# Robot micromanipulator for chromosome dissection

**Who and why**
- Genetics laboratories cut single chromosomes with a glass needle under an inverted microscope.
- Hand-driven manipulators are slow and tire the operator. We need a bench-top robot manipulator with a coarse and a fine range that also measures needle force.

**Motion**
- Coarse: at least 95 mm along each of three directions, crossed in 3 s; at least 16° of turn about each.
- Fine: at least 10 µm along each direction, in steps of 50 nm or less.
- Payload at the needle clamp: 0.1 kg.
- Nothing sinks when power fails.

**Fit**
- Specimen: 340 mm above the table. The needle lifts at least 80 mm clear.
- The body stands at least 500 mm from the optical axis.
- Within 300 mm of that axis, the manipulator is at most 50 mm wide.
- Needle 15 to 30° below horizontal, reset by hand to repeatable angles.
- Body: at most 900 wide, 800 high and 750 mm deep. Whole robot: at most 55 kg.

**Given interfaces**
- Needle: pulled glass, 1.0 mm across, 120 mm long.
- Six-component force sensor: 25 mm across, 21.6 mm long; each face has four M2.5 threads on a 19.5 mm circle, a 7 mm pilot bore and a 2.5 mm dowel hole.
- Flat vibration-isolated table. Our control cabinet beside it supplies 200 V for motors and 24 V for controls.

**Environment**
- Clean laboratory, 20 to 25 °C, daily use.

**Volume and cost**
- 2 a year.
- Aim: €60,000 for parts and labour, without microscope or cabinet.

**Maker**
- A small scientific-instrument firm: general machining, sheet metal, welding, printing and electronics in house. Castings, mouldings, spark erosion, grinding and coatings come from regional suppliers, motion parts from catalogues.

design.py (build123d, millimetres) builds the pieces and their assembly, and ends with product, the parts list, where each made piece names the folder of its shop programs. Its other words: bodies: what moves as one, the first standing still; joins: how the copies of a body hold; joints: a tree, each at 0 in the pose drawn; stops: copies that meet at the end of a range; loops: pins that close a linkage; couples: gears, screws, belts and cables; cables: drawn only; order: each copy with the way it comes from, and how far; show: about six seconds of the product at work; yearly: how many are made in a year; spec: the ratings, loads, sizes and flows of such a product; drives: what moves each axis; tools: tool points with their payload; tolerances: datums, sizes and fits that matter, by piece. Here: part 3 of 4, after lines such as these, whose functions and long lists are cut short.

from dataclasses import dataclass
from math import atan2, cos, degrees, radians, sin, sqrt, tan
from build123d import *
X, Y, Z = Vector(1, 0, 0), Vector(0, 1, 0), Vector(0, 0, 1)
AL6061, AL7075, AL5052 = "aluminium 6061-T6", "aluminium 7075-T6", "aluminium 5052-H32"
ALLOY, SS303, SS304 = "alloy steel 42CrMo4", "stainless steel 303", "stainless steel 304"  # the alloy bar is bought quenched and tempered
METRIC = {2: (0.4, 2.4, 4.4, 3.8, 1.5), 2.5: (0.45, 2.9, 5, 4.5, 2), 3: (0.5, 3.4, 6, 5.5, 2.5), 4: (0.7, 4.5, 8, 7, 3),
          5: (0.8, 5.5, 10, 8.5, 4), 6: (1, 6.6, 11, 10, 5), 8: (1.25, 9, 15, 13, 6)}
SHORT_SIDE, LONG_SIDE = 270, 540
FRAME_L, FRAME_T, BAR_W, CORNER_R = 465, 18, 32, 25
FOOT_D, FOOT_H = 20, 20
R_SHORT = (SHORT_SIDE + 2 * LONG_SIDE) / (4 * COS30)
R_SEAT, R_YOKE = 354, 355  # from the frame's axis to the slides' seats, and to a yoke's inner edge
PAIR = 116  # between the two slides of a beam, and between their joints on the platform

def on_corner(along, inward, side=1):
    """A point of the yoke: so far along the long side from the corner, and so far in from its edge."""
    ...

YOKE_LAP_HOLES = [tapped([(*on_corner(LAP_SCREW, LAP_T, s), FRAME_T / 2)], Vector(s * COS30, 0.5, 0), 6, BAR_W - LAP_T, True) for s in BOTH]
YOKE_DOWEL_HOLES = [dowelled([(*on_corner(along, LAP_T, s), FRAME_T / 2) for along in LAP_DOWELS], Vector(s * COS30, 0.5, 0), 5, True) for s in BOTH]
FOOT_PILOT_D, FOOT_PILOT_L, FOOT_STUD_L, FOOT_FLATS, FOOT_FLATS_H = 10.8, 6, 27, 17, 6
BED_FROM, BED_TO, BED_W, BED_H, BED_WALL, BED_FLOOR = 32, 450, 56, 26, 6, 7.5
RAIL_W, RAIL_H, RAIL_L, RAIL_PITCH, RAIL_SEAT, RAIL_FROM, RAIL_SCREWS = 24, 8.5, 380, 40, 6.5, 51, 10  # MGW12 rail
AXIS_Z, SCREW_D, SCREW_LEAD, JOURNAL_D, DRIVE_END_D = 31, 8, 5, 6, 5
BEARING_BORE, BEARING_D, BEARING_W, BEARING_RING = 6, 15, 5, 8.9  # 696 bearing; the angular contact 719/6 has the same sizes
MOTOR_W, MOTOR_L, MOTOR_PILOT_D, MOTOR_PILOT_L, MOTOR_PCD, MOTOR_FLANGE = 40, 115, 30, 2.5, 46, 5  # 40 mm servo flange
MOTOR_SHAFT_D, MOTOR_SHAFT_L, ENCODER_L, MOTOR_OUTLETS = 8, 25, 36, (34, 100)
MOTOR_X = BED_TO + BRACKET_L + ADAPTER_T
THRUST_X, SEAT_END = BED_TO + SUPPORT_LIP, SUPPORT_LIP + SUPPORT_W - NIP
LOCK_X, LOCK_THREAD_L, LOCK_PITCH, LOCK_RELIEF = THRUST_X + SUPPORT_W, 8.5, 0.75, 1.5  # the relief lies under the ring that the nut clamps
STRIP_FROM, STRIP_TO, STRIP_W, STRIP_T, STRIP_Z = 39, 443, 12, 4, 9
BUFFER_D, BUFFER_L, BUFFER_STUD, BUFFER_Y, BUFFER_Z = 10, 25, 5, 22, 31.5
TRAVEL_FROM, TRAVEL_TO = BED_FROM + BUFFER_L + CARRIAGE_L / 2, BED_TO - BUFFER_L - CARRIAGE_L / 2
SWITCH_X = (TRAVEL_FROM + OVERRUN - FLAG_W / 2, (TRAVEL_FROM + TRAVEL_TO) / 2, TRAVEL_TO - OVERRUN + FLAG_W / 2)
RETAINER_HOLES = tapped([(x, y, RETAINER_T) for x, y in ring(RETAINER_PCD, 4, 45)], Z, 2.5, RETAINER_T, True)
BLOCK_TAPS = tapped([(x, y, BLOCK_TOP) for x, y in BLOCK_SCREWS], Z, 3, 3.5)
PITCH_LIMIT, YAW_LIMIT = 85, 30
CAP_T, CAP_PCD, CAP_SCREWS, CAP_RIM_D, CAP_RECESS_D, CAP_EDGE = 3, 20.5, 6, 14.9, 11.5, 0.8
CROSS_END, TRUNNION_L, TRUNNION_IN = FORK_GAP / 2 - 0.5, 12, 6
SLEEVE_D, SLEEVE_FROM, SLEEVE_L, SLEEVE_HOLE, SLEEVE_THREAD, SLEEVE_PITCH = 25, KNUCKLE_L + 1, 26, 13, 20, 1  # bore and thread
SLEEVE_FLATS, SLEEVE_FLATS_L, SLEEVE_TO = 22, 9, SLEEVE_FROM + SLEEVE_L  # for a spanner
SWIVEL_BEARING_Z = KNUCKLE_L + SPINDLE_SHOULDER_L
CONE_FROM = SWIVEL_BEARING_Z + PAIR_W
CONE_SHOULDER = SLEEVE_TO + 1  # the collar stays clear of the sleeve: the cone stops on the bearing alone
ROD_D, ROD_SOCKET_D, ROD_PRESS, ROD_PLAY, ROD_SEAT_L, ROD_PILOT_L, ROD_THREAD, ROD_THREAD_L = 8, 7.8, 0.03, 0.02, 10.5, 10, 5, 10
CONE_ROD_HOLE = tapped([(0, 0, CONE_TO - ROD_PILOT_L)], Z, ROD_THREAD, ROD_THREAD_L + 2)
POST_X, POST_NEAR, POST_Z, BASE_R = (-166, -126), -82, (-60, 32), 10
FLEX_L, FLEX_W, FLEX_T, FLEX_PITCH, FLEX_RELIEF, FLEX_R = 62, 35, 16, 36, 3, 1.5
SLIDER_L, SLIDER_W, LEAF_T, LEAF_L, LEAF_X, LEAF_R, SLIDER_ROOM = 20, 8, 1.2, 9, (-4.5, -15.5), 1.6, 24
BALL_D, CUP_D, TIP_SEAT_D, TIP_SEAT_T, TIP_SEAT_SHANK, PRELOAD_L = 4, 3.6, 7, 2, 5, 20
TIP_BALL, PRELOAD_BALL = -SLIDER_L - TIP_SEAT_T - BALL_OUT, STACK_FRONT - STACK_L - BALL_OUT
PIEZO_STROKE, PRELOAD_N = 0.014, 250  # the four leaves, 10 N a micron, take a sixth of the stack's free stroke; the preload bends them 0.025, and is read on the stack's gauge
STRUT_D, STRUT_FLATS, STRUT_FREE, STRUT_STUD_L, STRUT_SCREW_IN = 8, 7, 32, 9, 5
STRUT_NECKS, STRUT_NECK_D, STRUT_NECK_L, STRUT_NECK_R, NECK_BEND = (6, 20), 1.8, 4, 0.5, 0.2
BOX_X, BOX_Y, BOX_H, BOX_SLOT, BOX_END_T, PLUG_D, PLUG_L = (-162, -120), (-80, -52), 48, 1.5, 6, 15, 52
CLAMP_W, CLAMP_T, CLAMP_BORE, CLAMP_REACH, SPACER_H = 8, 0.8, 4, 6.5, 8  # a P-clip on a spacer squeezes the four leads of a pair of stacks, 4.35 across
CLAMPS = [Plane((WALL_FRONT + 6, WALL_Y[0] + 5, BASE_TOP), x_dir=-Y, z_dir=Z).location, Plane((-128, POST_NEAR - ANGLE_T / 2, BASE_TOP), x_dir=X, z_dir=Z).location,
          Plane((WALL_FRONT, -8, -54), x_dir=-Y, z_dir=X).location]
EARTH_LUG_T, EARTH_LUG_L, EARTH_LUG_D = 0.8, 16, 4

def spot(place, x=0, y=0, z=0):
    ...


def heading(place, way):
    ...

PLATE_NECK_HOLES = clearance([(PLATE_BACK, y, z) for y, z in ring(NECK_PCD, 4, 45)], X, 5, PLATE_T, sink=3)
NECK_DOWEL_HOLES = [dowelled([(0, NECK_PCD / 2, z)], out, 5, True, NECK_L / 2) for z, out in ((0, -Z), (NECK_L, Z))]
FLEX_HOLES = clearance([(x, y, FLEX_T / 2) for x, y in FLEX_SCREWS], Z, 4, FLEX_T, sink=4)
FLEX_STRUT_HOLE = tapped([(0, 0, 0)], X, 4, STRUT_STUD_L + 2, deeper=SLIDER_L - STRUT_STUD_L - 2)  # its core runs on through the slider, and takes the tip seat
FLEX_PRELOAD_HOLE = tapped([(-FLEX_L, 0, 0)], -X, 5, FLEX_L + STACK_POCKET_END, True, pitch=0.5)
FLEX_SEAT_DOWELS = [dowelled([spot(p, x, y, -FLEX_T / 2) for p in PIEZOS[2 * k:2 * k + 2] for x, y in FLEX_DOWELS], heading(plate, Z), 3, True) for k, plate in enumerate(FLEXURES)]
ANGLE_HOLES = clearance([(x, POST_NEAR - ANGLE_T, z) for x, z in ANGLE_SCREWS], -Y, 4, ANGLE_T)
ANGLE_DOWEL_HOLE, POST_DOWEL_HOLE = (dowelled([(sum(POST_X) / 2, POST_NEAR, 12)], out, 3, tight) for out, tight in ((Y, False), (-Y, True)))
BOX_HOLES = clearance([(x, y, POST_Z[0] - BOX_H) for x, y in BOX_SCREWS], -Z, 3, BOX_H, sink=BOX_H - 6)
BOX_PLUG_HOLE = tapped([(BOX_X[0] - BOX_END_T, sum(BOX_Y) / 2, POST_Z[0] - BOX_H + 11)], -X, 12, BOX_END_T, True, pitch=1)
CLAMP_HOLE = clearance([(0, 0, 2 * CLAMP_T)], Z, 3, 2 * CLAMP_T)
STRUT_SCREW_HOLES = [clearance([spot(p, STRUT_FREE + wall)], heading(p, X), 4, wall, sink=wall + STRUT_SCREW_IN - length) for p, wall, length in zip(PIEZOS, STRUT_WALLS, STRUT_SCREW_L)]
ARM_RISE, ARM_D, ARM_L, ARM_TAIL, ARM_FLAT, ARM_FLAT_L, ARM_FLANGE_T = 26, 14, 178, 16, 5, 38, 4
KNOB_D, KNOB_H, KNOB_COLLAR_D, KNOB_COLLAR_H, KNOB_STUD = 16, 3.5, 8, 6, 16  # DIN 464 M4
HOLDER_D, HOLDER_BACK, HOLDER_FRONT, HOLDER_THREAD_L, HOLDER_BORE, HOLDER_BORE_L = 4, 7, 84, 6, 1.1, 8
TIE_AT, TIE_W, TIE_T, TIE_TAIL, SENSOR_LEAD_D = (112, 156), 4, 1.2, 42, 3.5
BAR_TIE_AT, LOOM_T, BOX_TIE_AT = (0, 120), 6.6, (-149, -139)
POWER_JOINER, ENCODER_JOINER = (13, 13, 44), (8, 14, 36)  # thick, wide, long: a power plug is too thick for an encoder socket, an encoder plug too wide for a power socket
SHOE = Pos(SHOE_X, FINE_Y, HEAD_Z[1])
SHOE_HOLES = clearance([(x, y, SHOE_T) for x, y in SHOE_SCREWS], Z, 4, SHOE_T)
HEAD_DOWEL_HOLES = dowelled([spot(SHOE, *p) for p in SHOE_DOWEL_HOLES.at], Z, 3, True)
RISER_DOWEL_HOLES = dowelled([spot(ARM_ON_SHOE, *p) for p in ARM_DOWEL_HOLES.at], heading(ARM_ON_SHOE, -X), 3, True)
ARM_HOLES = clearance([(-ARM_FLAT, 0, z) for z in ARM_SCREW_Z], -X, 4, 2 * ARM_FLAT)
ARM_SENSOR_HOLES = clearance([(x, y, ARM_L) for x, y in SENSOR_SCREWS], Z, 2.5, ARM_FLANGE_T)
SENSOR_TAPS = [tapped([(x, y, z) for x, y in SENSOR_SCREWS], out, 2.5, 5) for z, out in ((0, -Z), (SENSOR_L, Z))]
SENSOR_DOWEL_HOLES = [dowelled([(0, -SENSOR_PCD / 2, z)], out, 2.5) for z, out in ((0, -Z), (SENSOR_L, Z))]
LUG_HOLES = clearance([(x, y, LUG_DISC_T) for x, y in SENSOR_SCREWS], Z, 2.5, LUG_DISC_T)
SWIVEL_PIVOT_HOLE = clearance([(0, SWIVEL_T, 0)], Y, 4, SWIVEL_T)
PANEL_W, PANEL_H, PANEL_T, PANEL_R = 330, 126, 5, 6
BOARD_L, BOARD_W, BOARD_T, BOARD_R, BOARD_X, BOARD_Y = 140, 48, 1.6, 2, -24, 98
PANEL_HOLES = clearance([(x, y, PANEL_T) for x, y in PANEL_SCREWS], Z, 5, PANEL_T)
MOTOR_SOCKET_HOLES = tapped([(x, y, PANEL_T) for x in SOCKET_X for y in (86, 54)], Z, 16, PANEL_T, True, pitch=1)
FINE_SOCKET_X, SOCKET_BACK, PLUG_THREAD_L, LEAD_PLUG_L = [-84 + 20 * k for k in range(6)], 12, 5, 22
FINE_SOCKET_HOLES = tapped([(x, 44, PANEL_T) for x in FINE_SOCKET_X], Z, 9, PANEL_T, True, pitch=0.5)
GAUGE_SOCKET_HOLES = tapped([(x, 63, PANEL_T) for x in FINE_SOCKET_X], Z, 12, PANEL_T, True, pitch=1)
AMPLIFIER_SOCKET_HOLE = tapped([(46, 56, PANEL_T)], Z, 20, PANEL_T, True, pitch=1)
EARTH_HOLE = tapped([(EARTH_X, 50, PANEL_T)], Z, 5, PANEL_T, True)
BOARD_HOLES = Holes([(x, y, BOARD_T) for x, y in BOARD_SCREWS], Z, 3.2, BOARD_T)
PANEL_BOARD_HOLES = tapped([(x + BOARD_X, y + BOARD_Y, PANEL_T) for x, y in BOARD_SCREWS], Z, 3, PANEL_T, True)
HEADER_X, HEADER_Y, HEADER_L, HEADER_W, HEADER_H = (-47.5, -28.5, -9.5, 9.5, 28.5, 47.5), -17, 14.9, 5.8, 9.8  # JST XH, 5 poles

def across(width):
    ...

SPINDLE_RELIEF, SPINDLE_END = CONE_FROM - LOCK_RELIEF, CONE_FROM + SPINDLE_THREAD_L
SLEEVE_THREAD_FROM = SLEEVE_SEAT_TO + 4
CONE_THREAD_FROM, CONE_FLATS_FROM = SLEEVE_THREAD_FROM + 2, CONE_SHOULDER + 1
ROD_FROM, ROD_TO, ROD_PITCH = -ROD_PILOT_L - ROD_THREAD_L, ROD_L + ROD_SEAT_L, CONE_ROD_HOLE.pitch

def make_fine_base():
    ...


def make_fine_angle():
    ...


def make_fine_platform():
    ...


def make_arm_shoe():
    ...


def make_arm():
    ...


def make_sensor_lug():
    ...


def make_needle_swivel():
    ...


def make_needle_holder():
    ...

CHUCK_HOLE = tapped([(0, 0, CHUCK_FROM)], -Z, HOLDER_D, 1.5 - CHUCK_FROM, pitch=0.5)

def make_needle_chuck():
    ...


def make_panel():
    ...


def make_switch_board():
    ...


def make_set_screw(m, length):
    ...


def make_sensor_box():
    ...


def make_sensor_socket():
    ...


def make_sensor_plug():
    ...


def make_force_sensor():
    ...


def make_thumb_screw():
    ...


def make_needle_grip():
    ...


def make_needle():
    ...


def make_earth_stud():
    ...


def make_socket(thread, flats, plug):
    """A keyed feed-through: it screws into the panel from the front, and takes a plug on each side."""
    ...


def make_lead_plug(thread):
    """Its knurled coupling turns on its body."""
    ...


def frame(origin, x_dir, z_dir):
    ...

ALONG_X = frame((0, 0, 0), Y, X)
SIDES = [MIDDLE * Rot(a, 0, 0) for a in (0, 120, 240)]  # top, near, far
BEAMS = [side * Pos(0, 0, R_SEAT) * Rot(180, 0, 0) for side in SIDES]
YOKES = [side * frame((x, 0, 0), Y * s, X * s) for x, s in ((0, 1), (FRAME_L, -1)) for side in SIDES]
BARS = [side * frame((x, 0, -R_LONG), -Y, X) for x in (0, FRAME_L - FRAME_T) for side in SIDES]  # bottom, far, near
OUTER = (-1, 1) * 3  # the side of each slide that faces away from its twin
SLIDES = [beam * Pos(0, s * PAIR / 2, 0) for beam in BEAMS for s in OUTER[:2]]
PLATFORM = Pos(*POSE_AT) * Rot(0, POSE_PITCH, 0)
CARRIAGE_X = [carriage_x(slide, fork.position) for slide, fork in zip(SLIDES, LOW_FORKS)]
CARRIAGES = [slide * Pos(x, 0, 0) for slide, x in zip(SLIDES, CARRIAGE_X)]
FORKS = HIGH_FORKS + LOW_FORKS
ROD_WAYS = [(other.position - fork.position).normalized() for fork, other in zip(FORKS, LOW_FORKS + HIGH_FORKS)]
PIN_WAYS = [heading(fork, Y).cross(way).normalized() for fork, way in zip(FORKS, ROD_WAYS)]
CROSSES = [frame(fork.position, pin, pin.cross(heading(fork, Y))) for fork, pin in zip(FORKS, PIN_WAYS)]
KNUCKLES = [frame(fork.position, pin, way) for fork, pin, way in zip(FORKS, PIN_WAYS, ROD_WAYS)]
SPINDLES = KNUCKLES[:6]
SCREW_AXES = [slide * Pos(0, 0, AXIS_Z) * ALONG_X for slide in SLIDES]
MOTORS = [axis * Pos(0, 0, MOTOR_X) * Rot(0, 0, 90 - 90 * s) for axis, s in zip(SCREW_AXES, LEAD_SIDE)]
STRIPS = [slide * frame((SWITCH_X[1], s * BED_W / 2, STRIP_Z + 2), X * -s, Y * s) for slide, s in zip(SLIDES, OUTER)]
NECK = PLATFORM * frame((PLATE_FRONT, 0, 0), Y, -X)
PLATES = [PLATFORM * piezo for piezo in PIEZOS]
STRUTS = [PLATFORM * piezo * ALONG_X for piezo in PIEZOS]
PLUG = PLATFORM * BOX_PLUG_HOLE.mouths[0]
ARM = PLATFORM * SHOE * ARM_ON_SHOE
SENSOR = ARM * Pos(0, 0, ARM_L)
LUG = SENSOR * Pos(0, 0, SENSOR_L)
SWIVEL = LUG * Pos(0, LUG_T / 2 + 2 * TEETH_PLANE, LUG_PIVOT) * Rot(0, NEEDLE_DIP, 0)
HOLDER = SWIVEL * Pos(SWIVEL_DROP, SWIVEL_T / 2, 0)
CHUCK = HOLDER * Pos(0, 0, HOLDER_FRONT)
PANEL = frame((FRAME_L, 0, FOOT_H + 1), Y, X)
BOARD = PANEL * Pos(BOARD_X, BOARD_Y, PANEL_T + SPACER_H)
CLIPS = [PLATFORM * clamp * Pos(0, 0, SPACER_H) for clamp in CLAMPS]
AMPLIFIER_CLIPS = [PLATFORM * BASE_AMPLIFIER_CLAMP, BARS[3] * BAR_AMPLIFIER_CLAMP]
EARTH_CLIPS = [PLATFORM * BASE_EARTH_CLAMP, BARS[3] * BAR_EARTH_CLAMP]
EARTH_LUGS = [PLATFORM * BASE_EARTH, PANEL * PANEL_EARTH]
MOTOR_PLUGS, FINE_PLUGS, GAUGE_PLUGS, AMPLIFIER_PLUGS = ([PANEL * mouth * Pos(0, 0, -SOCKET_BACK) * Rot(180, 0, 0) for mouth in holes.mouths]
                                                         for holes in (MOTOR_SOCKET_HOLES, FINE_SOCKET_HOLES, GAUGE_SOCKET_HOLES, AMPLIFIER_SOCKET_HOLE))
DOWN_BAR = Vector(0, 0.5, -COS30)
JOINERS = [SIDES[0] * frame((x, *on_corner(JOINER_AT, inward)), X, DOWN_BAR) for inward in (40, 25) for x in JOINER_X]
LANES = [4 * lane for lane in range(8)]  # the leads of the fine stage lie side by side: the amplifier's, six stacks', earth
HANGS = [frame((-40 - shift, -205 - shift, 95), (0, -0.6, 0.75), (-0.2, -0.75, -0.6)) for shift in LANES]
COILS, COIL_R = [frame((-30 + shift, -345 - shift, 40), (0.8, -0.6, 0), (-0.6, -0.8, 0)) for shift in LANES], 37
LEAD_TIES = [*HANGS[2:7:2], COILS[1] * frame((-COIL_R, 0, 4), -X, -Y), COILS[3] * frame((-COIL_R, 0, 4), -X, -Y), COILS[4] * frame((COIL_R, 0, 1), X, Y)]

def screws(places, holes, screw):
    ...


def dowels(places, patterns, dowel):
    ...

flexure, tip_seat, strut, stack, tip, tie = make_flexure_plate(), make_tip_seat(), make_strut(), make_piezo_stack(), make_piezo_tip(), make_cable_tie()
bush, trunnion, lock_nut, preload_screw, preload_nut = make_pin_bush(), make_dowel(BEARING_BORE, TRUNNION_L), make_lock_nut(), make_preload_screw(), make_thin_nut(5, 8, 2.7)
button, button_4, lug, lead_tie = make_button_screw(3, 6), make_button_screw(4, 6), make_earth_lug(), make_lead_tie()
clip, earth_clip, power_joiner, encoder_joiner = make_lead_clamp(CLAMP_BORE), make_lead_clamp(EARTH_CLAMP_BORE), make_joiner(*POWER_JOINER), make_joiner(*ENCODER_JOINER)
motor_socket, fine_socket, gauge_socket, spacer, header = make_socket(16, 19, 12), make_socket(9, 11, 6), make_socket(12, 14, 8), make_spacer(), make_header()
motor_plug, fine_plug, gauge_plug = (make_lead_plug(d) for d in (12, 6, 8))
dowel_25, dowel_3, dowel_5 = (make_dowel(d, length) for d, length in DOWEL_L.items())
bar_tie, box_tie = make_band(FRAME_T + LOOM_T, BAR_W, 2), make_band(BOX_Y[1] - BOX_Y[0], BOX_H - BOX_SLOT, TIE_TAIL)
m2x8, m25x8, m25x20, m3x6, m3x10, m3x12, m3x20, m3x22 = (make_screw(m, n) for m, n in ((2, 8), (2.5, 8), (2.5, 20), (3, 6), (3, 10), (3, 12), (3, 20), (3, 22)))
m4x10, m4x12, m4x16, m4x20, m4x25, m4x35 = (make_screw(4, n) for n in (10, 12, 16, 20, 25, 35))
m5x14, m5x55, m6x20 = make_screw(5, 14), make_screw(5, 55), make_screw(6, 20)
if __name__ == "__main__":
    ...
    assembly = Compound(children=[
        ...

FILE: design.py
        *dowels([NECK], NECK_DOWEL_HOLES, dowel_5),  # Neck dowel
        *screws([PLATFORM], PLATE_NECK_HOLES, m5x55),  # Neck screw
        PLATFORM * make_fine_base(),  # Fine base-1
        PLATFORM * make_fine_angle(),  # Fine angle-1
        *screws([PLATFORM], ANGLE_HOLES, m4x16),  # Angle screw
        *dowels([PLATFORM], [POST_DOWEL_HOLE], dowel_3),  # Angle dowel
        *dowels([PLATFORM], FLEX_SEAT_DOWELS, dowel_3),  # Flexure dowel
        *[p * flexure for p in PLATES],  # Flexure plate
        *screws(PLATES, FLEX_HOLES, m4x20),  # Flexure screw
        *[p * stack for p in PLATES],  # Piezo stack
        *[p * Pos(0, 0, TIP_BALL) * tip for p in STRUTS],  # Piezo tip
        *[p * Pos(0, 0, -SLIDER_L) * tip_seat for p in STRUTS],  # Tip seat
        *[p * Pos(0, 0, PRELOAD_BALL) * preload_screw for p in STRUTS],  # Preload screw
        *[p * Pos(0, 0, -FLEX_L) * Rot(180, 0, 0) * preload_nut for p in STRUTS],  # Preload nut
        *[p * strut for p in STRUTS],  # Strut
        PLATFORM * make_fine_platform(),  # Fine platform-1
        *[PLATFORM * hole.seats[0] * m4x16 for hole in STRUT_SCREW_HOLES[2:5]],  # Strut screw
        *[PLATFORM * STRUT_SCREW_HOLES[k].seats[0] * m4x35 for k in (0, 1, 5)],  # Long strut screw
        *[PLATFORM * p * spacer for p in CLAMPS],  # Clamp spacer
        *[p * clip for p in CLIPS + AMPLIFIER_CLIPS],  # Lead clamp
        *[p * earth_clip for p in EARTH_CLIPS],  # Earth clamp
        *screws(CLIPS + AMPLIFIER_CLIPS + EARTH_CLIPS, CLAMP_HOLE, m3x6),  # Clamp screw
        *[p * lug for p in EARTH_LUGS],  # Earth lug
        *[p * Pos(0, 0, EARTH_LUG_T) * button_4 for p in EARTH_LUGS],  # Earth screw
        PLATFORM * make_sensor_box(),  # Sensor box-1
        *screws([PLATFORM], BOX_HOLES, m3x12),  # Box screw
        PLATFORM * make_sensor_socket(),  # Sensor socket-1
        *[PLATFORM * frame((x, sum(BOX_Y) / 2, POST_Z[0] - (BOX_H + BOX_SLOT) / 2), -Y, -X) * box_tie for x in BOX_TIE_AT],  # Box tie
        PLUG * make_sensor_plug(),  # Sensor plug-1
        PLATFORM * SHOE * make_arm_shoe(),  # Arm shoe-1
        *screws([PLATFORM * SHOE], SHOE_HOLES, m4x16),  # Shoe screw
        *dowels([PLATFORM], [HEAD_DOWEL_HOLES], dowel_3),  # Shoe dowel
        *dowels([PLATFORM * SHOE], [RISER_DOWEL_HOLES], dowel_3),  # Arm dowel
        ARM * make_arm(),  # Arm-1
        *screws([ARM], ARM_HOLES, m4x16),  # Arm screw
        *[ARM * Pos(0, 0, z) * tie for z in TIE_AT],  # Cable tie
        SENSOR * make_force_sensor(),  # Force sensor-1
        *[ARM * mouth * Pos(0, 0, -ARM_FLANGE_T) * Rot(180, 0, 0) * m25x8 for mouth in ARM_SENSOR_HOLES.mouths],  # Sensor screw
        *dowels([SENSOR], SENSOR_DOWEL_HOLES, dowel_25),  # Sensor dowel
        LUG * make_sensor_lug(),  # Sensor lug-1
        *screws([LUG], LUG_HOLES, m25x8),  # Lug screw
        SWIVEL * make_needle_swivel(),  # Needle swivel-1
        *screws([SWIVEL], SWIVEL_PIVOT_HOLE, make_thumb_screw()),  # Thumb screw
        HOLDER * make_needle_holder(),  # Needle holder-1
        HOLDER * ALONG_X * Pos(0, 0, HOLDER_D / 2 + 5) * make_set_screw(3, 5),  # Holder screw-1
        CHUCK * make_needle_grip(),  # Needle grip-1
        CHUCK * make_needle_chuck(),  # Needle chuck-1
        CHUCK * make_needle(),  # Needle-1
        *[BARS[4] * frame((x, -BAR_W / 2, (FRAME_T + LOOM_T) / 2), Z, X) * bar_tie for x in BAR_TIE_AT],  # Bar tie
        *[p * power_joiner for p in JOINERS[::2]],  # Lead joiner
        *[p * encoder_joiner for p in JOINERS[1::2]],  # Encoder joiner
        *[p * lead_tie for p in LEAD_TIES],  # Lead tie
        PANEL * make_panel(),  # Panel-1
        *screws([PANEL], EARTH_HOLE, make_earth_stud()),  # Earth stud
        *screws([PANEL], PANEL_HOLES, m5x14),  # Panel screw
        *[PANEL * p * motor_socket for p in MOTOR_SOCKET_HOLES.seats[::2]],  # Motor socket
        *[PANEL * p * Rot(0, 0, 180) * motor_socket for p in MOTOR_SOCKET_HOLES.seats[1::2]],  # Encoder socket
        *screws([PANEL], FINE_SOCKET_HOLES, fine_socket),  # Fine socket
        *screws([PANEL], GAUGE_SOCKET_HOLES, gauge_socket),  # Gauge socket
        *screws([PANEL], AMPLIFIER_SOCKET_HOLE, make_socket(20, 22, 16)),  # Amplifier socket
        *[p * motor_plug for p in MOTOR_PLUGS[::2]],  # Motor plug
        *[p * motor_plug for p in MOTOR_PLUGS[1::2]],  # Encoder plug
        *[p * fine_plug for p in FINE_PLUGS],  # Fine plug
        *[p * gauge_plug for p in GAUGE_PLUGS],  # Gauge plug
        AMPLIFIER_PLUGS[0] * make_lead_plug(16),  # Amplifier plug-1
        *screws([PANEL], PANEL_BOARD_HOLES, spacer),  # Spacer
        BOARD * make_switch_board(),  # Switch board-1
        *screws([BOARD], BOARD_HOLES, button),  # Board screw
        *[BOARD * Pos(x, HEADER_Y, BOARD_T) * header for x in HEADER_X],  # Switch header
    ])


# ---- The product
def made(folder, finish, material=AL6061, *holes, threads=()):
    return {"folder": folder, "material": material, "finish": finish, "threads": [*(t for h in holes for t in h.threads), *threads]}


def thread(d, pitch, start, end, male=True, way=Z):
    return {"male": male, "d": d, "pitch": pitch, "from": way * start, "to": way * end}


def unit(name, finish, grams, material="steel", *threads):
    return {"bought": name, "finish": finish, "material": material, "grams": grams, "threads": list(threads)}


def feed_through(name, what, panel, plug, grams):
    """A panel socket and the plug of the lead behind it; panel and plug are their threads and pitches."""
    behind = thread(*plug, -SOCKET_BACK, PLUG_THREAD_L + 1 - SOCKET_BACK, False)
    return {f"{name} socket": unit(f"keyed panel feed-through M{panel[0]} x {panel[1]}, {what}", "chrome", grams, "brass", thread(*panel, 0, -PANEL_T), behind),
            f"{name} plug": unit(f"keyed round plug M{plug[0]} x {plug[1]}, {what}", "chrome", grams / 2, "brass", thread(*plug, 0, -PLUG_THREAD_L))}


def some(name, k, count=1):
    """The k-th set of that many copies."""
    return [f"{name}-{k * count + n + 1}" for n in range(count)]


def one(k, *names):
    return [f"{name}-{k + 1}" for name in names]


def put(copies, way=None, travel=0):
    return {"put": copies, "from": way, "travel": travel} if way else {"put": copies}


BLACK, GREY, GOLD, BRIGHT = "#26272b anodised aluminium", "#45484f anodised aluminium", "#c9a22a anodised aluminium", "aluminium"
SERVO = "AC servo motor 200 V 50 W 0.16 N m, 40 mm flange, with 24 V brake and 17-bit multi-turn absolute encoder"
PIEZO = "preloaded piezo stack actuator in a steel case 10 x 24, 150 V, 17.4 um, 850 N, with strain gauge and ball tip"
BALL_SCREW = "ball screw 8 x 5 lead, 464 long, C5, with preloaded flange nut, ends machined"
JOINT_BEARING, BEARING_PAIR = "angular contact bearing 719/6, 6 x 15 x 5", "angular contact bearing pair 719/6 DB, preloaded, 6 x 15 x 10"
AMPLIFIER = "six-channel strain gauge amplifier 5 V 0.5 W, with M12 socket"
STANDARD = {"ISO4762 M2x8": ["Cap screw"], "ISO4762 M2.5x8": ["Sensor screw", "Lug screw"], "ISO4762 M2.5x20": ["Retainer screw"], "ISO4762 M3x6": ["Clamp screw"], "ISO4762 M3x10": ["Nut screw"],
            "ISO4762 M3x12": ["Switch screw", "Box screw"], "ISO4762 M3x20": ["Carriage screw", "End block screw"], "ISO4762 M3x22": ["Bracket screw"],
            "ISO4762 M4x10": ["Rail screw"], "ISO4762 M4x12": ["Motor plate screw", "Motor screw", "Table screw"], "ISO4762 M4x16": ["Bed screw", "Angle screw", "Shoe screw", "Arm screw", "Strut screw"],
            "ISO4762 M4x20": ["Flexure screw"], "ISO4762 M4x25": ["Fork screw"], "ISO4762 M4x35": ["Pedestal screw", "Long strut screw"], "ISO4762 M5x14": ["Panel screw"],
            "ISO4762 M5x55": ["Neck screw"], "ISO4762 M6x20": ["Beam screw", "Bar screw"], "ISO7380 M3x6": ["Flag screw", "Cover screw", "Board screw"],
            "ISO7380 M4x6": ["Pin screw", "Earth screw"], "ISO4026 M3x5": ["Holder screw"], "ISO10511 M6x0.75": ["Lock nut", "Spindle nut"], "ISO4035 M5x0.5": ["Preload nut"],
            "ISO2338 2.5x6": ["Sensor dowel"], "ISO2338 3x10": ["Angle dowel", "Flexure dowel", "Shoe dowel", "Arm dowel"], "ISO2338 5x14": ["Lap dowel", "Neck dowel"],
            "ISO2338 6x12": ["Trunnion pin"], "BEARING 696": ["End bearing outer", "End bearing inner"]}
BLACK_SCREWS = ("Beam screw", "Bar screw", "Table screw", "Cap screw", "Flexure screw", "Switch screw", "Arm screw", "Motor screw", "Cover screw", "Pin screw", "Strut screw", "Long strut screw")
BRIGHT_SCREWS = ("Angle screw", "End block screw", "Fork screw", "Shoe screw", "Sensor screw", "Lug screw", "Flag screw", "Earth screw")
SCREW_FINISH = {**dict.fromkeys(BLACK_SCREWS, "blackened steel"), **dict.fromkeys(BRIGHT_SCREWS, "zinc steel")}
PIECES = {
    "Beam": made("beam", BLACK), "Yoke": made("yoke", BLACK, AL6061, *YOKE_LAP_HOLES), "Bar": made("bar", BLACK), "Panel bar": made("panel_bar", BLACK),
    "Foot": made("foot", "blackened steel", ALLOY, threads=[thread(6, 1, FOOT_PILOT_L + 2, FOOT_STUD_L)]),
    "Bed": made("bed", BLACK), "End block": made("end_block", BLACK), "Motor bracket": made("motor_bracket", BLACK),
    "Retainer": made("retainer", "stainless steel", SS304, RETAINER_HOLES), "Motor plate": made("motor_plate", GOLD), "Carriage": made("carriage", BLACK),
    "Cover": made("cover", GREY, AL5052), "Switch strip": made("switch_strip", BRIGHT, AL5052), "Flag": made("flag", "stainless steel", SS304),
    "Table": made("table", BLACK), "Pedestal": made("pedestal", GOLD), "Fork": made("fork", BLACK, AL7075), "Cap": made("cap", GOLD),
    "Cross": made("cross", "blackened steel", ALLOY), "Joint pin": made("joint_pin", "blackened steel", ALLOY), "Pin bush": made("pin_bush", "blackened steel", ALLOY),
    "Spindle knuckle": made("spindle_knuckle", "blackened steel", ALLOY, threads=[thread(6, LOCK_PITCH, CONE_FROM, SPINDLE_END)]),
    "Rod knuckle": made("rod_knuckle", "blackened steel", ALLOY),
    "Swivel sleeve": made("swivel_sleeve", GOLD, threads=[thread(SLEEVE_THREAD, SLEEVE_PITCH, SLEEVE_TO, SLEEVE_THREAD_FROM, False)]),
    "Rod cone": made("rod_cone", GOLD, AL6061, CONE_ROD_HOLE, threads=[thread(SLEEVE_THREAD, SLEEVE_PITCH, CONE_THREAD_FROM, CONE_SHOULDER - 2)]),
    "Rod": made("rod", "chrome", ALLOY, threads=[thread(ROD_THREAD, ROD_PITCH, -ROD_PILOT_L - 2 * ROD_PITCH, ROD_FROM)]),
    "Platform": made("platform", GOLD), "Neck": made("neck", GOLD), "Fine base": made("fine_base", BLACK), "Fine angle": made("fine_angle", BLACK),
    "Flexure plate": made("flexure_plate", BLACK, AL7075, FLEX_PRELOAD_HOLE, FLEX_STRUT_HOLE),
    "Strut": made("strut", "steel", ALLOY, threads=[thread(4, METRIC[4][0], -1.5, -STRUT_STUD_L)]), "Tip seat": made("tip_seat", "steel", ALLOY),
    "Fine platform": made("fine_platform", BLACK, AL7075), "Arm shoe": made("arm_shoe", BRIGHT), "Arm": made("arm", BRIGHT, AL7075),
    "Sensor lug": made("sensor_lug", BRIGHT), "Needle swivel": made("needle_swivel", BRIGHT),
    "Needle holder": made("needle_holder", "stainless steel", SS303, threads=[thread(HOLDER_D, 0.5, HOLDER_FRONT - HOLDER_THREAD_L - 0.5, HOLDER_FRONT)]),
    "Needle chuck": made("needle_chuck", "stainless steel", SS303, CHUCK_HOLE),
    "Panel": made("panel", BLACK), "Switch board": made("switch_board", "green", "FR4"),
    **{name: {"bought": size, **({"finish": SCREW_FINISH[name]} if name in SCREW_FINISH else {})} for size, names in STANDARD.items() for name in names},
    "Rail": unit("linear guide rail MGW12 x 380", "steel", 565),
    "Guide block": unit("linear guide block MGW12H, preloaded, with wipers", "steel", 103, "steel", *BLOCK_TAPS.threads),
    "Ball screw": unit(BALL_SCREW, "steel", 165, "steel", thread(6, LOCK_PITCH, LOCK_X, LOCK_X + LOCK_THREAD_L, way=X)), "Ball nut": unit(BALL_SCREW, "steel", 50),
    "Thrust bearing outer": unit("angular contact bearing pair 706 DF, 6 x 17 x 12", "steel", 8), "Thrust bearing inner": unit("angular contact bearing pair 706 DF, 6 x 17 x 12", "steel", 4),
    "Swivel bearing outer": unit(BEARING_PAIR, "steel", 5), "Swivel bearing inner": unit(BEARING_PAIR, "steel", 3),
    "Yaw bearing outer": unit(BEARING_PAIR, "steel", 5), "Yaw bearing inner": unit(BEARING_PAIR, "steel", 3),
    "Joint bearing outer": unit(JOINT_BEARING, "steel", 2.5), "Joint bearing inner": unit(JOINT_BEARING, "steel", 1.5),
    "Shim": unit("shim ring 11.5 x 14.9 x 0.5", "steel", 0.3), "Wave washer": unit("wave washer 11.5 x 14.8, free height 1.2, 35 N at 0.5", "steel", 0.1, "spring steel"),
    "Coupling": unit("double disc coupling 19 x 26 with clamp hubs, bores 5 and 8", BRIGHT, 15, "aluminium"),
    "Servo motor": unit(SERVO, "#33343a paint", 470), "Motor rotor": unit(SERVO, "steel", 70),
    "Buffer": unit("polyurethane buffer 10 x 25, 90 Shore A, with M3 stud", "black rubber", 3, "TPU", thread(3, 0.5, 0, -BUFFER_STUD)),
    "Limit switch": unit("slotted photo switch 24 V 15 mA, NPN", "black plastic", 3, "PBT-GF30"),
    "Piezo stack": unit(PIEZO, "stainless steel", 13, "stainless steel"), "Piezo tip": unit(PIEZO, "steel", 0.8),
    "Preload screw": unit("ball-ended fine adjusting screw M5 x 0.5 x 20", "steel", 3, "steel", thread(5, 0.5, -1.5, BALL_D / 2 - PRELOAD_L)),
    "Force sensor": unit("six-component force sensor 25 x 21.6, strain gauge, 5 V", "stainless steel", 63, "stainless steel", *(t for h in SENSOR_TAPS for t in h.threads)),
    "Sensor box": unit(AMPLIFIER, "#55585e paint", 70, "aluminium"), "Sensor socket": unit(AMPLIFIER, "#27407f plastic", 10, "PA6", *BOX_PLUG_HOLE.threads),
    "Sensor plug": unit("keyed round plug M12 x 1, 12 poles", "chrome", 25, "brass", thread(12, 1, 0, -5)),
    "Thumb screw": unit("knurled thumb screw DIN 464 M4x16", "stainless steel", 9, "stainless steel", thread(4, 0.7, 0, -KNOB_STUD)),
    "Needle grip": {**unit("slit double-cone collet 3.2 x 10 for 1 mm glass", "white plastic", 0.1, "acetal (POM)"), "flexible": True},
    "Needle": unit("pulled borosilicate glass needle 1 x 120", "clear", 0.1, "glass"),
    "Cable tie": unit("cable tie 4 x 120", "black plastic", 0.6, "PA6"),
    "Box tie": unit("cable tie 4 x 200", "#c9c9c4 plastic", 1, "PA6"), "Bar tie": unit("cable tie 4 x 140, cut short", "#77797c plastic", 0.7, "PA6"),
    "Lead tie": unit("cable tie 2.5 x 60, cut short", "white plastic", 0.1, "PA6"), "Lead clamp": unit("nylon P-clip 4, for an M3 screw", "black plastic", 0.3, "PA6"),
    "Lead joiner": unit("keyed and latched in-line power plug and socket 13 x 13, 5 poles and leading earth, 250 V 5 A", "#b9b2a2 plastic", 6, "PA6"),
    "Encoder joiner": unit("keyed and latched in-line signal plug and socket 14 x 8, 8 poles, 30 V 1 A", "#b9b2a2 plastic", 4, "PA6"),
    "Earth lug": unit("crimp ring terminal M4", "brass", 1, "copper"), "Earth clamp": unit("nylon P-clip 2.4, for an M3 screw", "black plastic", 0.2, "PA6"),
    "Earth stud": unit("earth stud M5 with two nuts", "brass", 6, "brass", thread(5, 0.8, 0, -PANEL_T)),
    **feed_through("Motor", "power coded, 5 poles and leading earth, 250 V 5 A", (16, 1), (12, 1), 22), **feed_through("Encoder", "A coded, 8 poles, 30 V 1 A", (16, 1), (12, 1), 22),
    **feed_through("Fine", "coaxial, 250 V 1 A", (9, 0.5), (6, 0.5), 7), **feed_through("Gauge", "4 poles, screened, 30 V 1 A", (12, 1), (8, 1), 12),
    **feed_through("Amplifier", "12 poles, screened, 30 V 1 A", (20, 1), (16, 1), 36),
    **{name: unit("hexagon spacer M3 x 8, male and female", "brass", 2, "brass", thread(3, 0.5, 0, -PANEL_T), thread(3, 0.5, SPACER_H, SPACER_H - 6, False)) for name in ("Spacer", "Clamp spacer")},
    "Switch header": unit("keyed header with plug, JST XH, 5 poles", "white plastic", 1, "PA6"),
}

LEGS = range(6)
STRUT_SCREWS = [*some("Long strut screw", 0, 2), *some("Strut screw", 0, 3), "Long strut screw-3"]


def fork_set(j):
    return [*one(j, "Fork", "Shim", "Wave washer"), *some("Joint bearing outer", j, 2), *some("Cap", j, 2), *some("Cap screw", j, 2 * CAP_SCREWS)]


def cross_set(j):
    return [*one(j, "Cross", "Yaw bearing outer"), *some("Trunnion pin", j, 2), *some("Joint bearing inner", j, 2)]


def pin_set(j):
    return one(j, "Joint pin", "Yaw bearing inner", "Pin bush", "Pin screw")


BODIES = {"frame": ["Beam-1"], "platform": [
    *one(0, "Platform", "Neck", "Fine base", "Fine angle", "Angle dowel", "Sensor box", "Sensor socket", "Sensor plug", "Earth lug", "Earth screw"),
    *some("Box tie", 0, 2), *some("Fork screw", 0, 12), *some("Neck screw", 0, 4), *some("Neck dowel", 0, 2), *some("Angle screw", 0, 4),
    *some("Flexure plate", 0, 6), *some("Flexure screw", 0, 12), *some("Flexure dowel", 0, 12), *some("Box screw", 0, 2),
    *some("Clamp spacer", 0, 3), *some("Lead clamp", 0, 4), *some("Clamp screw", 0, 4), "Earth clamp-1", "Clamp screw-6",
    *(c for k in LEGS for c in [*fork_set(k + 6), *one(k, "Piezo stack", "Tip seat", "Preload screw", "Preload nut")])], "fine platform": [
    *one(0, "Fine platform", "Arm shoe", "Arm", "Force sensor", "Sensor lug", "Needle swivel", "Thumb screw", "Needle holder", "Holder screw", "Needle grip", "Needle chuck", "Needle"),
    *some("Shoe screw", 0, 4), *some("Arm screw", 0, 2), *some("Cable tie", 0, 2), *some("Sensor screw", 0, 4), *some("Lug screw", 0, 4),
    *some("Shoe dowel", 0, 2), *some("Arm dowel", 0, 2), *some("Sensor dowel", 0, 2)]}
JOINTS, LOOPS, STOPS, COUPLES, DRIVES = [], [], [], [], []
# The screws of the moving bodies and the threads of the legs are set with thread locker.
JOINS = [["Needle-1", "Needle grip-1", "clamp"],
         *([tie, "Arm-1", "tie"] for tie in some("Cable tie", 0, 2)),
         *([tie, "Sensor box-1", "tie"] for tie in some("Box tie", 0, 2)), *([tie, "Bar-4", "tie"] for tie in some("Bar tie", 0, 2)),
         *([header, "Switch board-1", "solder"] for header in some("Switch header", 0, 6))]
DOWELS_IN = {"Neck-1": some("Neck dowel", 0, 2), "Fine base-1": ["Angle dowel-1", *some("Flexure dowel", 0, 4), *some("Flexure dowel", 2, 4)], "Fine angle-1": some("Flexure dowel", 1, 4),
             "Fine platform-1": some("Shoe dowel", 0, 2), "Arm shoe-1": some("Arm dowel", 0, 2), "Arm-1": ["Sensor dowel-1"], "Sensor lug-1": ["Sensor dowel-2"],
             **{f"Yoke-{j + 1}": some("Lap dowel", j, 4) for j in range(6)}, **{f"Cross-{j + 1}": some("Trunnion pin", j, 2) for j in range(12)}}
JOINS += [[dowel, holder, "press"] for holder, pressed in DOWELS_IN.items() for dowel in pressed]


def swing(outer, inner, axis, limit):
    """What is left of a pivot's swing each way, from where it stands."""
    turn = degrees(atan2(heading(outer, Z).cross(heading(inner, Z)).dot(heading(outer, axis)), heading(outer, Z).dot(heading(inner, Z))))
    return [round(-limit - turn), round(limit - turn)]


def hinge(name, on, moves, place, axis, **more):
    return {"name": name, "type": "hinge", "on": on, "moves": moves, "at": place.position, "axis": heading(place, axis), **more}

for k in LEGS:
    n = k + 1
    BODIES[f"screw {n}"] = one(k, "Ball screw", "End bearing inner", "Thrust bearing inner", "Lock nut", "Coupling", "Motor rotor")
    BODIES[f"carriage {n}"] = [*one(k, "Guide block", "Carriage", "Ball nut", "Flag", "Table", "Pedestal"), *some("Carriage screw", k, 4), *some("Nut screw", k, 2),
                               *some("Flag screw", k, 2), *some("Table screw", k, 4), *some("Pedestal screw", k, 2), *fork_set(k)]
    BODIES[f"upper cross {n}"], BODIES[f"lower cross {n}"] = cross_set(k), cross_set(k + 6)
    BODIES[f"spindle {n}"] = [*one(k, "Spindle knuckle", "Swivel bearing inner", "Spindle nut"), *pin_set(k)]
    BODIES[f"rod {n}"] = [*one(k, "Rod", "Swivel sleeve", "Swivel bearing outer", "Rod cone", "Rod knuckle"), *pin_set(k + 6)]
    BODIES[f"slider {n}"], BODIES[f"strut {n}"] = one(k, "Piezo tip"), [*one(k, "Strut"), STRUT_SCREWS[k]]
    travel = [TRAVEL_FROM - CARRIAGE_X[k], TRAVEL_TO - CARRIAGE_X[k]]  # buffer to buffer, with the six moving together
    JOINTS += [{"name": f"slide {n}", "type": "slide", "on": "frame", "moves": f"carriage {n}", "at": spot(CARRIAGES[k], 0, 0, RAIL_SEAT + RAIL_H), "axis": X, "range": travel},
               hinge(f"screw {n}", "frame", f"screw {n}", SCREW_AXES[k] * Pos(0, 0, THRUST_X), Z),
               hinge(f"ball pitch {n}", f"carriage {n}", f"upper cross {n}", CROSSES[k], Y, range=swing(FORKS[k], CROSSES[k], Y, PITCH_LIMIT)),
               hinge(f"ball yaw {n}", f"upper cross {n}", f"spindle {n}", CROSSES[k], X, range=swing(CROSSES[k], KNUCKLES[k], X, YAW_LIMIT)),
               hinge(f"ball swivel {n}", f"spindle {n}", f"rod {n}", SPINDLES[k] * Pos(0, 0, SWIVEL_BEARING_Z), Z),
               hinge(f"universal yaw {n}", f"rod {n}", f"lower cross {n}", CROSSES[k + 6], -X, range=swing(CROSSES[k + 6], KNUCKLES[k + 6], X, YAW_LIMIT))]
    if k == 0:
        JOINTS.append(hinge("universal pitch 1", "lower cross 1", "platform", CROSSES[6], -Y, range=swing(FORKS[6], CROSSES[6], Y, PITCH_LIMIT)))
    else:  # each of the cross's two trunnions
        LOOPS += [{"between": [f"lower cross {n}", "platform"], "at": spot(CROSSES[k + 6], 0, y), "axis": heading(CROSSES[k + 6], Y)} for y in across(2 * CROSS_END + BEARING_W)]
    STOPS += [{"joint": f"slide {n}", "at": end, "between": [f"Carriage-{n}", buffer]} for end, buffer in zip(travel, some("Buffer", k, 2))]
    COUPLES.append({"follows": f"screw {n}", "drive": f"slide {n}", "ratio": -360 / SCREW_LEAD, "between": one(k, "Ball screw", "Ball nut"), "unit": True})
    # 0.16 and 0.48 N m on the 5 lead are what the motor can give; its amplifier's torque limit holds the thrust to 120 N, to guard the legs.
    # The motor's peak would tilt the guide block with 41 N m; it is rated for 57.
    DRIVES.append({"joint": f"slide {n}", "by": one(k, "Servo motor", "Motor rotor"), "rated": 180, "peak": 540, "speed": 100, "brake": True})
    # The screw's front journal is ground k5 and the trunnion pins m6; they are drawn at their nominal size
    JOINS += [[*one(k, a, b), how] for a, b, how in (("Coupling", "Ball screw", "clamp"), ("Coupling", "Motor rotor", "clamp"), ("End bearing inner", "Ball screw", "press"))]
    JOINS.append([*one(k, "Rod", "Rod knuckle"), "press"])
    for j, knuckle in ((k, f"Spindle knuckle-{n}"), (k + 6, f"Rod knuckle-{n}")):
        JOINS += [[*one(j, "Yaw bearing outer", "Cross"), "glue"], *([part, knuckle, "press"] for part in one(j, "Joint pin", "Pin bush"))]
        JOINS += [[*one(ear, "Joint bearing inner", "Trunnion pin"), "press"] for ear in (2 * j, 2 * j + 1)]
        JOINS += [[f"Fork-{j + 1}", outer, "glue"] for outer in some("Joint bearing outer", j, 2)]  # retaining compound, which sets under the wave washer's preload

for k in LEGS:
    n, way = k + 1, heading(STRUTS[k], Z)
    necks = [spot(STRUTS[k], 0, 0, z) for z in STRUT_NECKS]
    # The slider is the middle of the flexure plate, on four leaves, and the ball joints and loops are the struts' elastic necks: nothing slides or rolls.
    JOINTS += [{"name": f"piezo {n}", "type": "slide", "on": "platform", "moves": f"slider {n}", "at": spot(STRUTS[k], 0, 0, -SLIDER_L), "axis": way,
                "range": list(across(PIEZO_STROKE)), "flexes": f"Flexure plate-{n}"},
               {"name": f"strut root {n}", "type": "ball", "on": f"slider {n}", "moves": f"strut {n}", "at": necks[0], "axis": way, "range": [-NECK_BEND, NECK_BEND], "flexes": f"Strut-{n}"}]
    JOINS.append([*one(k, "Tip seat", "Flexure plate"), "glue"])  # retaining compound keeps it in while the stack is out; the load goes through its head
    if k == 0:
        JOINTS.append({"name": "strut head 1", "type": "ball", "on": "strut 1", "moves": "fine platform", "at": necks[1], "axis": way, "range": [-NECK_BEND, NECK_BEND], "flexes": "Strut-1"})
    else:
        LOOPS.append({"between": [f"strut {n}", "fine platform"], "type": "ball", "at": necks[1], "axis": way})
    DRIVES.append({"joint": f"piezo {n}", "by": one(k, "Piezo stack", "Piezo tip"), "rated": PRELOAD_N, "peak": 850, "speed": 1})  # it pulls by its preload only


def group(name, *steps):
    return {"group": name, "steps": list(steps)}


def slide_steps(k):
    n, up, side = k + 1, heading(SLIDES[k], Z), heading(STRIPS[k], Z)
    front_buffer, rear_buffer = some("Buffer", k, 2)
    return [
        group(f"carriage {n}", put(one(k, "Carriage")), put(one(k, "Ball screw", "Ball nut"), X, 480), put(some("Nut screw", k, 2), X, 20)),
        group(f"end block {n}", put(one(k, "End block")), put(one(k, "End bearing outer", "End bearing inner"), X, 15), put([front_buffer], X, 15)),
        group(f"bracket {n}", put(one(k, "Motor bracket")), put(one(k, "Thrust bearing outer", "Thrust bearing inner"), X, 60), put(one(k, "Retainer"), X, 50),
              put(some("Retainer screw", k, 4), -X, 25), put([rear_buffer], -X, 15)),
        group(f"slide {n}", put(one(k, "Bed")), put(one(k, "Rail"), up, 40), put(some("Rail screw", k, RAIL_SCREWS), up, 40), put(one(k, "Guide block"), X, 350),
              put([f"@carriage {n}"], up, 40), put(some("Carriage screw", k, 4), up, 40),
              put([f"@end block {n}"], -X, 40), put(some("End block screw", k, 4), -X, 30),
              put([f"@bracket {n}"], X, 80), put(some("Bracket screw", k, 4), X, 80), put(one(k, "Lock nut"), X, 70), put(one(k, "Coupling"), X, 50),
              put(one(k, "Motor plate"), X, 20), put(some("Motor plate screw", k, 2), X, 20),
              put(one(k, "Servo motor", "Motor rotor"), X, 40), put(some("Motor screw", k, 2), X, 130),
              put(one(k, "Switch strip"), side, 30), put(some("Limit switch", k, 3), side, 30), put(some("Switch screw", k, 6), side, 30),
              put(one(k, "Flag"), up, 45), put(some("Flag screw", k, 2), side, 20), put(one(k, "Cover"), up, 30), put(some("Cover screw", k, 4), up, 20))]


def side_steps(j):
    inward = heading(BEAMS[j], Z)
    return [*slide_steps(2 * j), *slide_steps(2 * j + 1),
            *(group(f"yoke {i + 1}", put(one(i, "Yoke")), *(put(some("Lap dowel", 2 * i + end, 2), heading(YOKES[i], holes.out), 15) for end, holes in enumerate(YOKE_DOWEL_HOLES))) for i in (j, j + 3)),
            group(f"side {j + 1}", put(one(j, "Beam")), put([f"@slide {2 * j + 1}"], inward, 30), put([f"@slide {2 * j + 2}"], inward, 70), put(some("Bed screw", j, 12), -inward, 40),
                  put([f"@yoke {j + 1}"], -X, 30), put(some("Beam screw", j, 6), -X, 35), put([f"@yoke {j + 4}"], X, 200), put(some("Beam screw", j + 3, 6), X, 200))]


def joint_steps(j):
    """No press force passes through a ball. The cross is pinned into its knuckle, whose ears are backed by a 0.5 feeler on each side of it; the fork goes over it.
    Both trunnions are pressed in through the fork's empty seats, then both bearings by their inner rings; a tube 6.2 x 9 through the other seat backs the cross
    on its shoulder, or on the first inner ring. The caps come last, and the retaining compound sets before the feelers are drawn."""
    axis, pin = heading(FORKS[j], Y), PIN_WAYS[j]
    ears = ((2 * j, axis), (2 * j + 1, -axis))
    steps = [put([f"@cross {j + 1}"], -ROD_WAYS[j], 30), put(one(j, "Joint pin"), -pin, 30), put(one(j, "Pin bush"), pin, 15), put(one(j, "Pin screw"), pin, 15),
             put(one(j, "Fork"), heading(FORKS[j], -Z), 40), *(put(one(ear, "Trunnion pin"), way, 20) for ear, way in ears),
             *(put(one(ear, "Joint bearing outer", "Joint bearing inner"), way, 15) for ear, way in ears)]
    for (ear, way), washer in zip(ears, ("Shim", "Wave washer")):
        steps += [put(one(j, washer), way, 10), put(one(ear, "Cap"), way, 10), put(some("Cap screw", ear, CAP_SCREWS), way, 15)]
    return steps


def leg_steps(k):
    n, way, up = k + 1, ROD_WAYS[k], heading(SLIDES[k], Z)
    return [*(group(f"cross {j + 1}", put(one(j, "Cross")), put(one(j, "Yaw bearing outer", "Yaw bearing inner"), PIN_WAYS[j], 15)) for j in (k, k + 6)),
            group(f"sleeve {n}", put(one(k, "Swivel sleeve")), put(one(k, "Swivel bearing outer", "Swivel bearing inner"), way, 30)),
            group(f"rod {n}", put(one(k, "Rod knuckle")), put(one(k, "Rod"), -way, 20)),
            group(f"leg {n}", put(one(k, "Spindle knuckle")), put([f"@sleeve {n}"], way, 25), put(one(k, "Spindle nut"), way, 25), put(one(k, "Rod cone"), way, 25),
                  put([f"@rod {n}"], way, 30), *joint_steps(k), *joint_steps(k + 6),
                  put(one(k, "Pedestal"), -up, 20), put(one(k, "Table"), -up, 20), put(some("Pedestal screw", k, 2), -up, 45)),
            put([f"@leg {n}"], -X, 400), put(some("Table screw", k, 4), up, 20)]


def flexure_steps(k):
    """A drive is built and preloaded aside, and set on its dowels."""
    way, face = heading(PLATES[k], X), heading(PLATES[k], Z)
    return [group(f"flexure {k + 1}", put(one(k, "Flexure plate")), put(one(k, "Strut"), way, 15), {"put": one(k, "Tip seat"), "path": [way * -6, face * 20]},
                  {"put": one(k, "Piezo stack", "Piezo tip"), "path": [way * -1.3, face * 20]}, put(one(k, "Preload screw"), -way, 25), put(one(k, "Preload nut"), -way, 20)),
            put([f"@flexure {k + 1}"], face, 40), put(some("Flexure screw", k, 2), face, 30)]


def seat_dowels(pair):
    return put(some("Flexure dowel", pair, 4), heading(PLATES[2 * pair], Z), 15)


def clip_steps(clip, screw, place):
    return [put([name], heading(place, Z), 30) for name in (clip, screw)]


AHEAD, FAR, ABOVE = (heading(PLATFORM, way) for way in (-X, Y, Z))
ALONG_ARM, ALONG_NEEDLE = heading(ARM, Z), heading(HOLDER, Z)
BAR_NAMES = ["Bar-1", "Bar-2", "Bar-3", "Panel bar-1", "Bar-4", "Bar-5"]
BAR_HOLDERS = [some("Foot", 0, 2), some("Bar screw", 0, 2), some("Bar screw", 1, 2), some("Foot", 1, 2), some("Bar screw", 2, 2), some("Bar screw", 3, 2)]


def bar_steps(j):
    return [step for k in (j, j + 3) for step in (put([BAR_NAMES[k]], heading(BARS[k], Y), 50), put(BAR_HOLDERS[k], heading(BARS[k], Y), 35))]


ORDER = [
    *side_steps(1), put(["@side 2"]), *side_steps(2), put(["@side 3"], Y, 300), *bar_steps(0), *side_steps(0), put(["@side 1"], Z, 200), *bar_steps(1), *bar_steps(2),
    *(step for k in LEGS for step in leg_steps(k)),
    put(["Platform-1"], AHEAD, 80), put(some("Fork screw", 0, 12), AHEAD, 35),
    group("neck", put(["Neck-1"]), put(["Neck dowel-1"], -AHEAD, 15), put(["Neck dowel-2"], AHEAD, 15)), put(["@neck"], AHEAD, 30),
    # Every dowel of the fine stage is pressed into its bare piece on the bench, so that no press force reaches a strut, leaf or stack
    group("fine angle", put(["Fine angle-1"]), seat_dowels(1)), group("fine platform", put(["Fine platform-1"]), put(some("Shoe dowel", 0, 2), ABOVE, 15)),
    group("fine stage", put(["Fine base-1"]), put(["Angle dowel-1"], -FAR, 15), seat_dowels(0), seat_dowels(2), put(["@fine angle"], -FAR, 90), put(some("Angle screw", 0, 4), -FAR, 25),
          *(step for k in LEGS for step in flexure_steps(k)), put(["@fine platform"], (AHEAD + FAR + ABOVE).normalized(), 100),
          *(put([screw], heading(plate, X), 90) for plate, screw in zip(PLATES, STRUT_SCREWS)),
          *(put(one(j, name), heading(CLIPS[j], Z), 30) for j in range(3) for name in ("Clamp spacer", "Lead clamp", "Clamp screw")),
          put(["Earth lug-1"], -FAR, 15), put(["Earth screw-1"], -FAR, 15),
          *clip_steps("Earth clamp-1", "Clamp screw-6", EARTH_CLIPS[0]), *clip_steps("Lead clamp-4", "Clamp screw-4", AMPLIFIER_CLIPS[0]),
          put(["Sensor box-1", "Sensor socket-1"], -ABOVE, 60), put(some("Box screw", 0, 2), -ABOVE, 70), {"put": some("Box tie", 0, 2), "in_place": "tied"}),
    put(["@fine stage"], AHEAD, 60), put(some("Neck screw", 0, 4), -AHEAD, 70),
    group("shoe", put(["Arm shoe-1"]), put(some("Arm dowel", 0, 2), heading(ARM, -X), 15)),
    put(["@shoe"], ABOVE, 20), put(some("Shoe screw", 0, 4), ABOVE, 45),
    group("lug", put(["Sensor lug-1"]), put(["Sensor dowel-2"], -ALONG_ARM, 10)),
    group("arm", put(["Arm-1"]), put(["Sensor dowel-1"], ALONG_ARM, 10), put(["Force sensor-1"], ALONG_ARM, 15), put(some("Sensor screw", 0, 4), -ALONG_ARM, 200),
          put(["@lug"], ALONG_ARM, 15), put(some("Lug screw", 0, 4), ALONG_ARM, 50)),
    put(["@arm"], heading(ARM, -X), 30), put(some("Arm screw", 0, 2), heading(ARM, -X), 25), {"put": some("Cable tie", 0, 2), "in_place": "tied"}, put(["Sensor plug-1"], AHEAD, 30),
    put(["Needle swivel-1"], heading(SWIVEL, Y), 20), put(["Thumb screw-1"], heading(SWIVEL, Y), 25),
    group("holder", put(["Needle holder-1"]), put(["Needle grip-1"], ALONG_NEEDLE, 10), put(["Needle chuck-1"], ALONG_NEEDLE, 20)),
    put(["@holder"], ALONG_NEEDLE, 40), put(["Holder screw-1"], heading(HOLDER, X), 12),
    group("board", put(["Switch board-1"]), put(some("Switch header", 0, 6), X, 10)),
    group("panel", put(["Panel-1"]), put(some("Motor socket", 0, 6), X, 35), put(some("Encoder socket", 0, 6), X, 35), put(some("Fine socket", 0, 6), X, 35),
          put(some("Gauge socket", 0, 6), X, 35), put(["Amplifier socket-1"], X, 35), put(["Earth lug-2"], -X, 15), put(["Earth screw-2"], -X, 15),
          put(some("Spacer", 0, 5), X, 20), put(["Earth stud-1"], X, 20), put(["@board"], X, 20), put(some("Board screw", 0, 5), X, 20)),
    put(["@panel"], X, 200), put(some("Panel screw", 0, 3), X, 30),
    *(put(some(f"{name} plug", 0, 6), -X, 10) for name in ("Motor", "Encoder", "Fine", "Gauge")), put(["Amplifier plug-1"], -X, 10),
    *clip_steps("Lead clamp-5", "Clamp screw-5", AMPLIFIER_CLIPS[1]), *clip_steps("Earth clamp-2", "Clamp screw-7", EARTH_CLIPS[1]),
    *(put([joiner], X, 40) for name in ("Lead joiner", "Encoder joiner") for joiner in some(name, 0, 2)),
    {"put": some("Bar tie", 0, 2), "in_place": "tied"}, {"put": some("Lead tie", 0, len(LEAD_TIES)), "in_place": "tied"}, put(["Needle-1"], ALONG_NEEDLE, 30)]


def cable(d, finish, *stops):
    """Stops are (body, point) or (body, point, direction); a missing direction follows the neighbours."""
    points = [Vector(stop[1]) for stop in stops]
    ways = [stop[2] if len(stop) == 3 else (points[k + 1] - points[k]).normalized() + (points[k] - points[k - 1]).normalized() for k, stop in enumerate(stops)]
    return {"d": d, "finish": finish, "through": [[stop[0], point, Vector(way).normalized()] for stop, point, way in zip(stops, points, ways)]}


def on(body, place, *stops):
    """Stops (x, y, z) or (x, y, z, direction) in the coordinates of a place."""
    return [(body, spot(place, *stop[:3]), *(heading(place, way) for way in stop[3:])) for stop in stops]


def fixed(*stops):
    return on("frame", Pos(), *stops)


def down_far_bar(x, inward, flat_from):
    """Behind the rear frame, down the far bar and past the far yoke."""
    return [*on("frame", SIDES[0], *((FRAME_L + LOOM_T / 2, *on_corner(along, inward), DOWN_BAR) for along in (flat_from, LONG_SIDE - 140))),
            *on("frame", SIDES[2], (x, -SHORT_SIDE / 2 + 50, R_SHORT - inward + 10, Y), (x, 70, R_SHORT - inward + 10, Y))]


def into_socket(plug, lane):
    """Forward through the rear frame beside the panel, and back into the plug behind a motor socket."""
    end = spot(plug, 0, 0, LEAD_PLUG_L)
    side = 1 if end.Y > 0 else -1
    y, z = side * (PANEL_W / 2 + 8 + 6.5 * (lane % 4)), end.Z + 4
    return fixed((FRAME_L + 22, y + side * 34, min(z, 68), -Y * side), (FRAME_L - 4, y, z, -X), (end.X - 6, y, z, -X),
                 (end.X - 12 - abs(y - end.Y) / 2, (y + end.Y) / 2, end.Z + 2, -Y * side), (*end, X))


def motor_cables(k, j):
    """j: 0 for power and brake, 1 for the encoder."""
    out, start, leads = MOTOR_W / 2 + 9, MOTOR_OUTLETS[j], []
    stops = on("frame", MOTORS[k], (out, 0, start, X))
    lane = {0: 0, 1: 1, 2: 0, 3: 1, 4: 3, 5: 2}[k]
    if k < 2:
        side, top, joiner, half = -OUTER[k], R_SEAT + 12 + 7 * j, JOINERS[2 * k + j], (POWER_JOINER, ENCODER_JOINER)[j][2] / 2
        y = side * (PAIR / 2 + out + 17 + 6 * j)
        x, inward = FRAME_L + 5 + 6.5 * (2 * k + j), 10.5 + 6 * (3 - 2 * k - j)
        stops += on("frame", SIDES[0], (MOTOR_X + start, y, R_SEAT - 10, Z), (MOTOR_X + start - 22, y - side * 12, top + 6 * k, -X - Y * side * 0.4))
        stops += on("frame", SIDES[0], (x + 4, y + 18 if k else y + 6, top + 6 * k - 4, Y - X * 0.5), *([(x, 105, top, Y)] if k else []), (x, *on_corner(70, inward), DOWN_BAR))
        leads = [cable(5.5, "#cfc8b8 rubber", *stops, *on("frame", joiner, (0, 0, -half, Z)))]
        stops = [*on("frame", joiner, (0, 0, half, Z)), *down_far_bar(x, inward, 260)]
    elif k == 5:
        stops += on("frame", SIDES[2], (MOTOR_X + start - 8, -6 + 8 * j, R_SEAT - 6, Z - X * 0.4), (FRAME_L + 40 + 7 * j, 45, R_SEAT + 14, Y - X * 0.2))
    else:
        side, outer = SIDES[k // 2], -OUTER[k]
        stops += on("frame", side, (MOTOR_X + start - 4, outer * (PAIR / 2 + out + 17), R_SEAT - 10, Z - X * 0.3))
        if k == 2:
            stops += on("frame", side, (FRAME_L + 45 + 22 * j, 60, R_SEAT + 16, -Y - X * 0.4), (FRAME_L + 24 + 7 * j, -50, R_SEAT + 14, -Y))
    column = {0: 2, 1: 3, 5: 4, 4: 5, 2: 1, 3: 0}[k]
    return [*leads, cable(5.5, "#cfc8b8 rubber" if k == 2 else "black rubber", *stops, *into_socket(MOTOR_PLUGS[2 * column + j], 3 - lane if column > 1 else 1 - lane))]


def switch_cables(k):
    y, z, half = OUTER[k] * (BED_W / 2 + STRIP_T + 11), STRIP_Z - 0.5, 4.5
    links = [cable(3, "black rubber", *on("frame", SLIDES[k], (a + half, y, z, X), (b - half, y, z, X))) for a, b in zip(SWITCH_X, SWITCH_X[1:])]
    x = FRAME_L + 12 + 4 * (k % 2)
    stops = on("frame", SLIDES[k], (SWITCH_X[-1] + half, y, z, X), (FRAME_L - 2, y, z, X), (x, y, z - 16, -Z))
    side = -1 if k in (2, 3) else 1
    if k < 2:
        stops += [*(on("frame", SIDES[0], (x, -70, R_SEAT + 26, Y), (x, 110, R_SEAT + 26, Y)) if k else []),
                  *on("frame", SIDES[0], (x, *on_corner(60, 2 + 3.4 * k), DOWN_BAR)), *down_far_bar(x, 2 + 3.4 * k, 140)]
    elif k in (2, 5):
        stops += on("frame", SIDES[k // 2], (x - 6, -side * 70, R_SEAT + 26, Y * side), (x - 6, side * 70, R_SEAT + 26, Y * side))
    end = spot(BOARD, HEADER_X[(2, 3, 1, 0, 5, 4)[k]], HEADER_Y, BOARD_T + HEADER_H)
    lane = (FRAME_L + 44, FOOT_H + 12 + 4 * k)
    stops += fixed((lane[0] - 16, side * 225, lane[1], -Y * side), (lane[0], side * 170, lane[1], -Y * side), (lane[0], end.Y + side * 25, lane[1], -Y * side),
                   (lane[0], end.Y, end.Z - 18, Z), (*end, -X))
    return [*links, cable(3, "black rubber", *stops)]


def over_the_table(lane, d, coiled=False):
    """From under the fine stage in a free loop to the table, and round the near foot."""
    shift, r = LANES[lane], COIL_R
    turn = [(0, -r, 0, X), (r, 0, 1, Y), (0, r, 2, -X), (-r, 0, 4, -Y), (6, -r, 6, X)] if coiled else [(0, d / 2 - r - 2, 0, X)]
    return [*on("frame", HANGS[lane], (0, 0, 0, Z)), *fixed((-62 - shift, -275 - shift, 25)), *on("frame", COILS[lane], *turn), *fixed((90, -385 - shift, d, X), (225 + shift, -250, d, Y))]


def up_to(end, lane, d):
    """From the table to a plug behind the panel."""
    return fixed((260 + LANES[lane], end.Y - 50, d, Y + X * 0.6), (end.X - 60, end.Y, end.Z - 12, X + Z * 0.4), (*end, X))
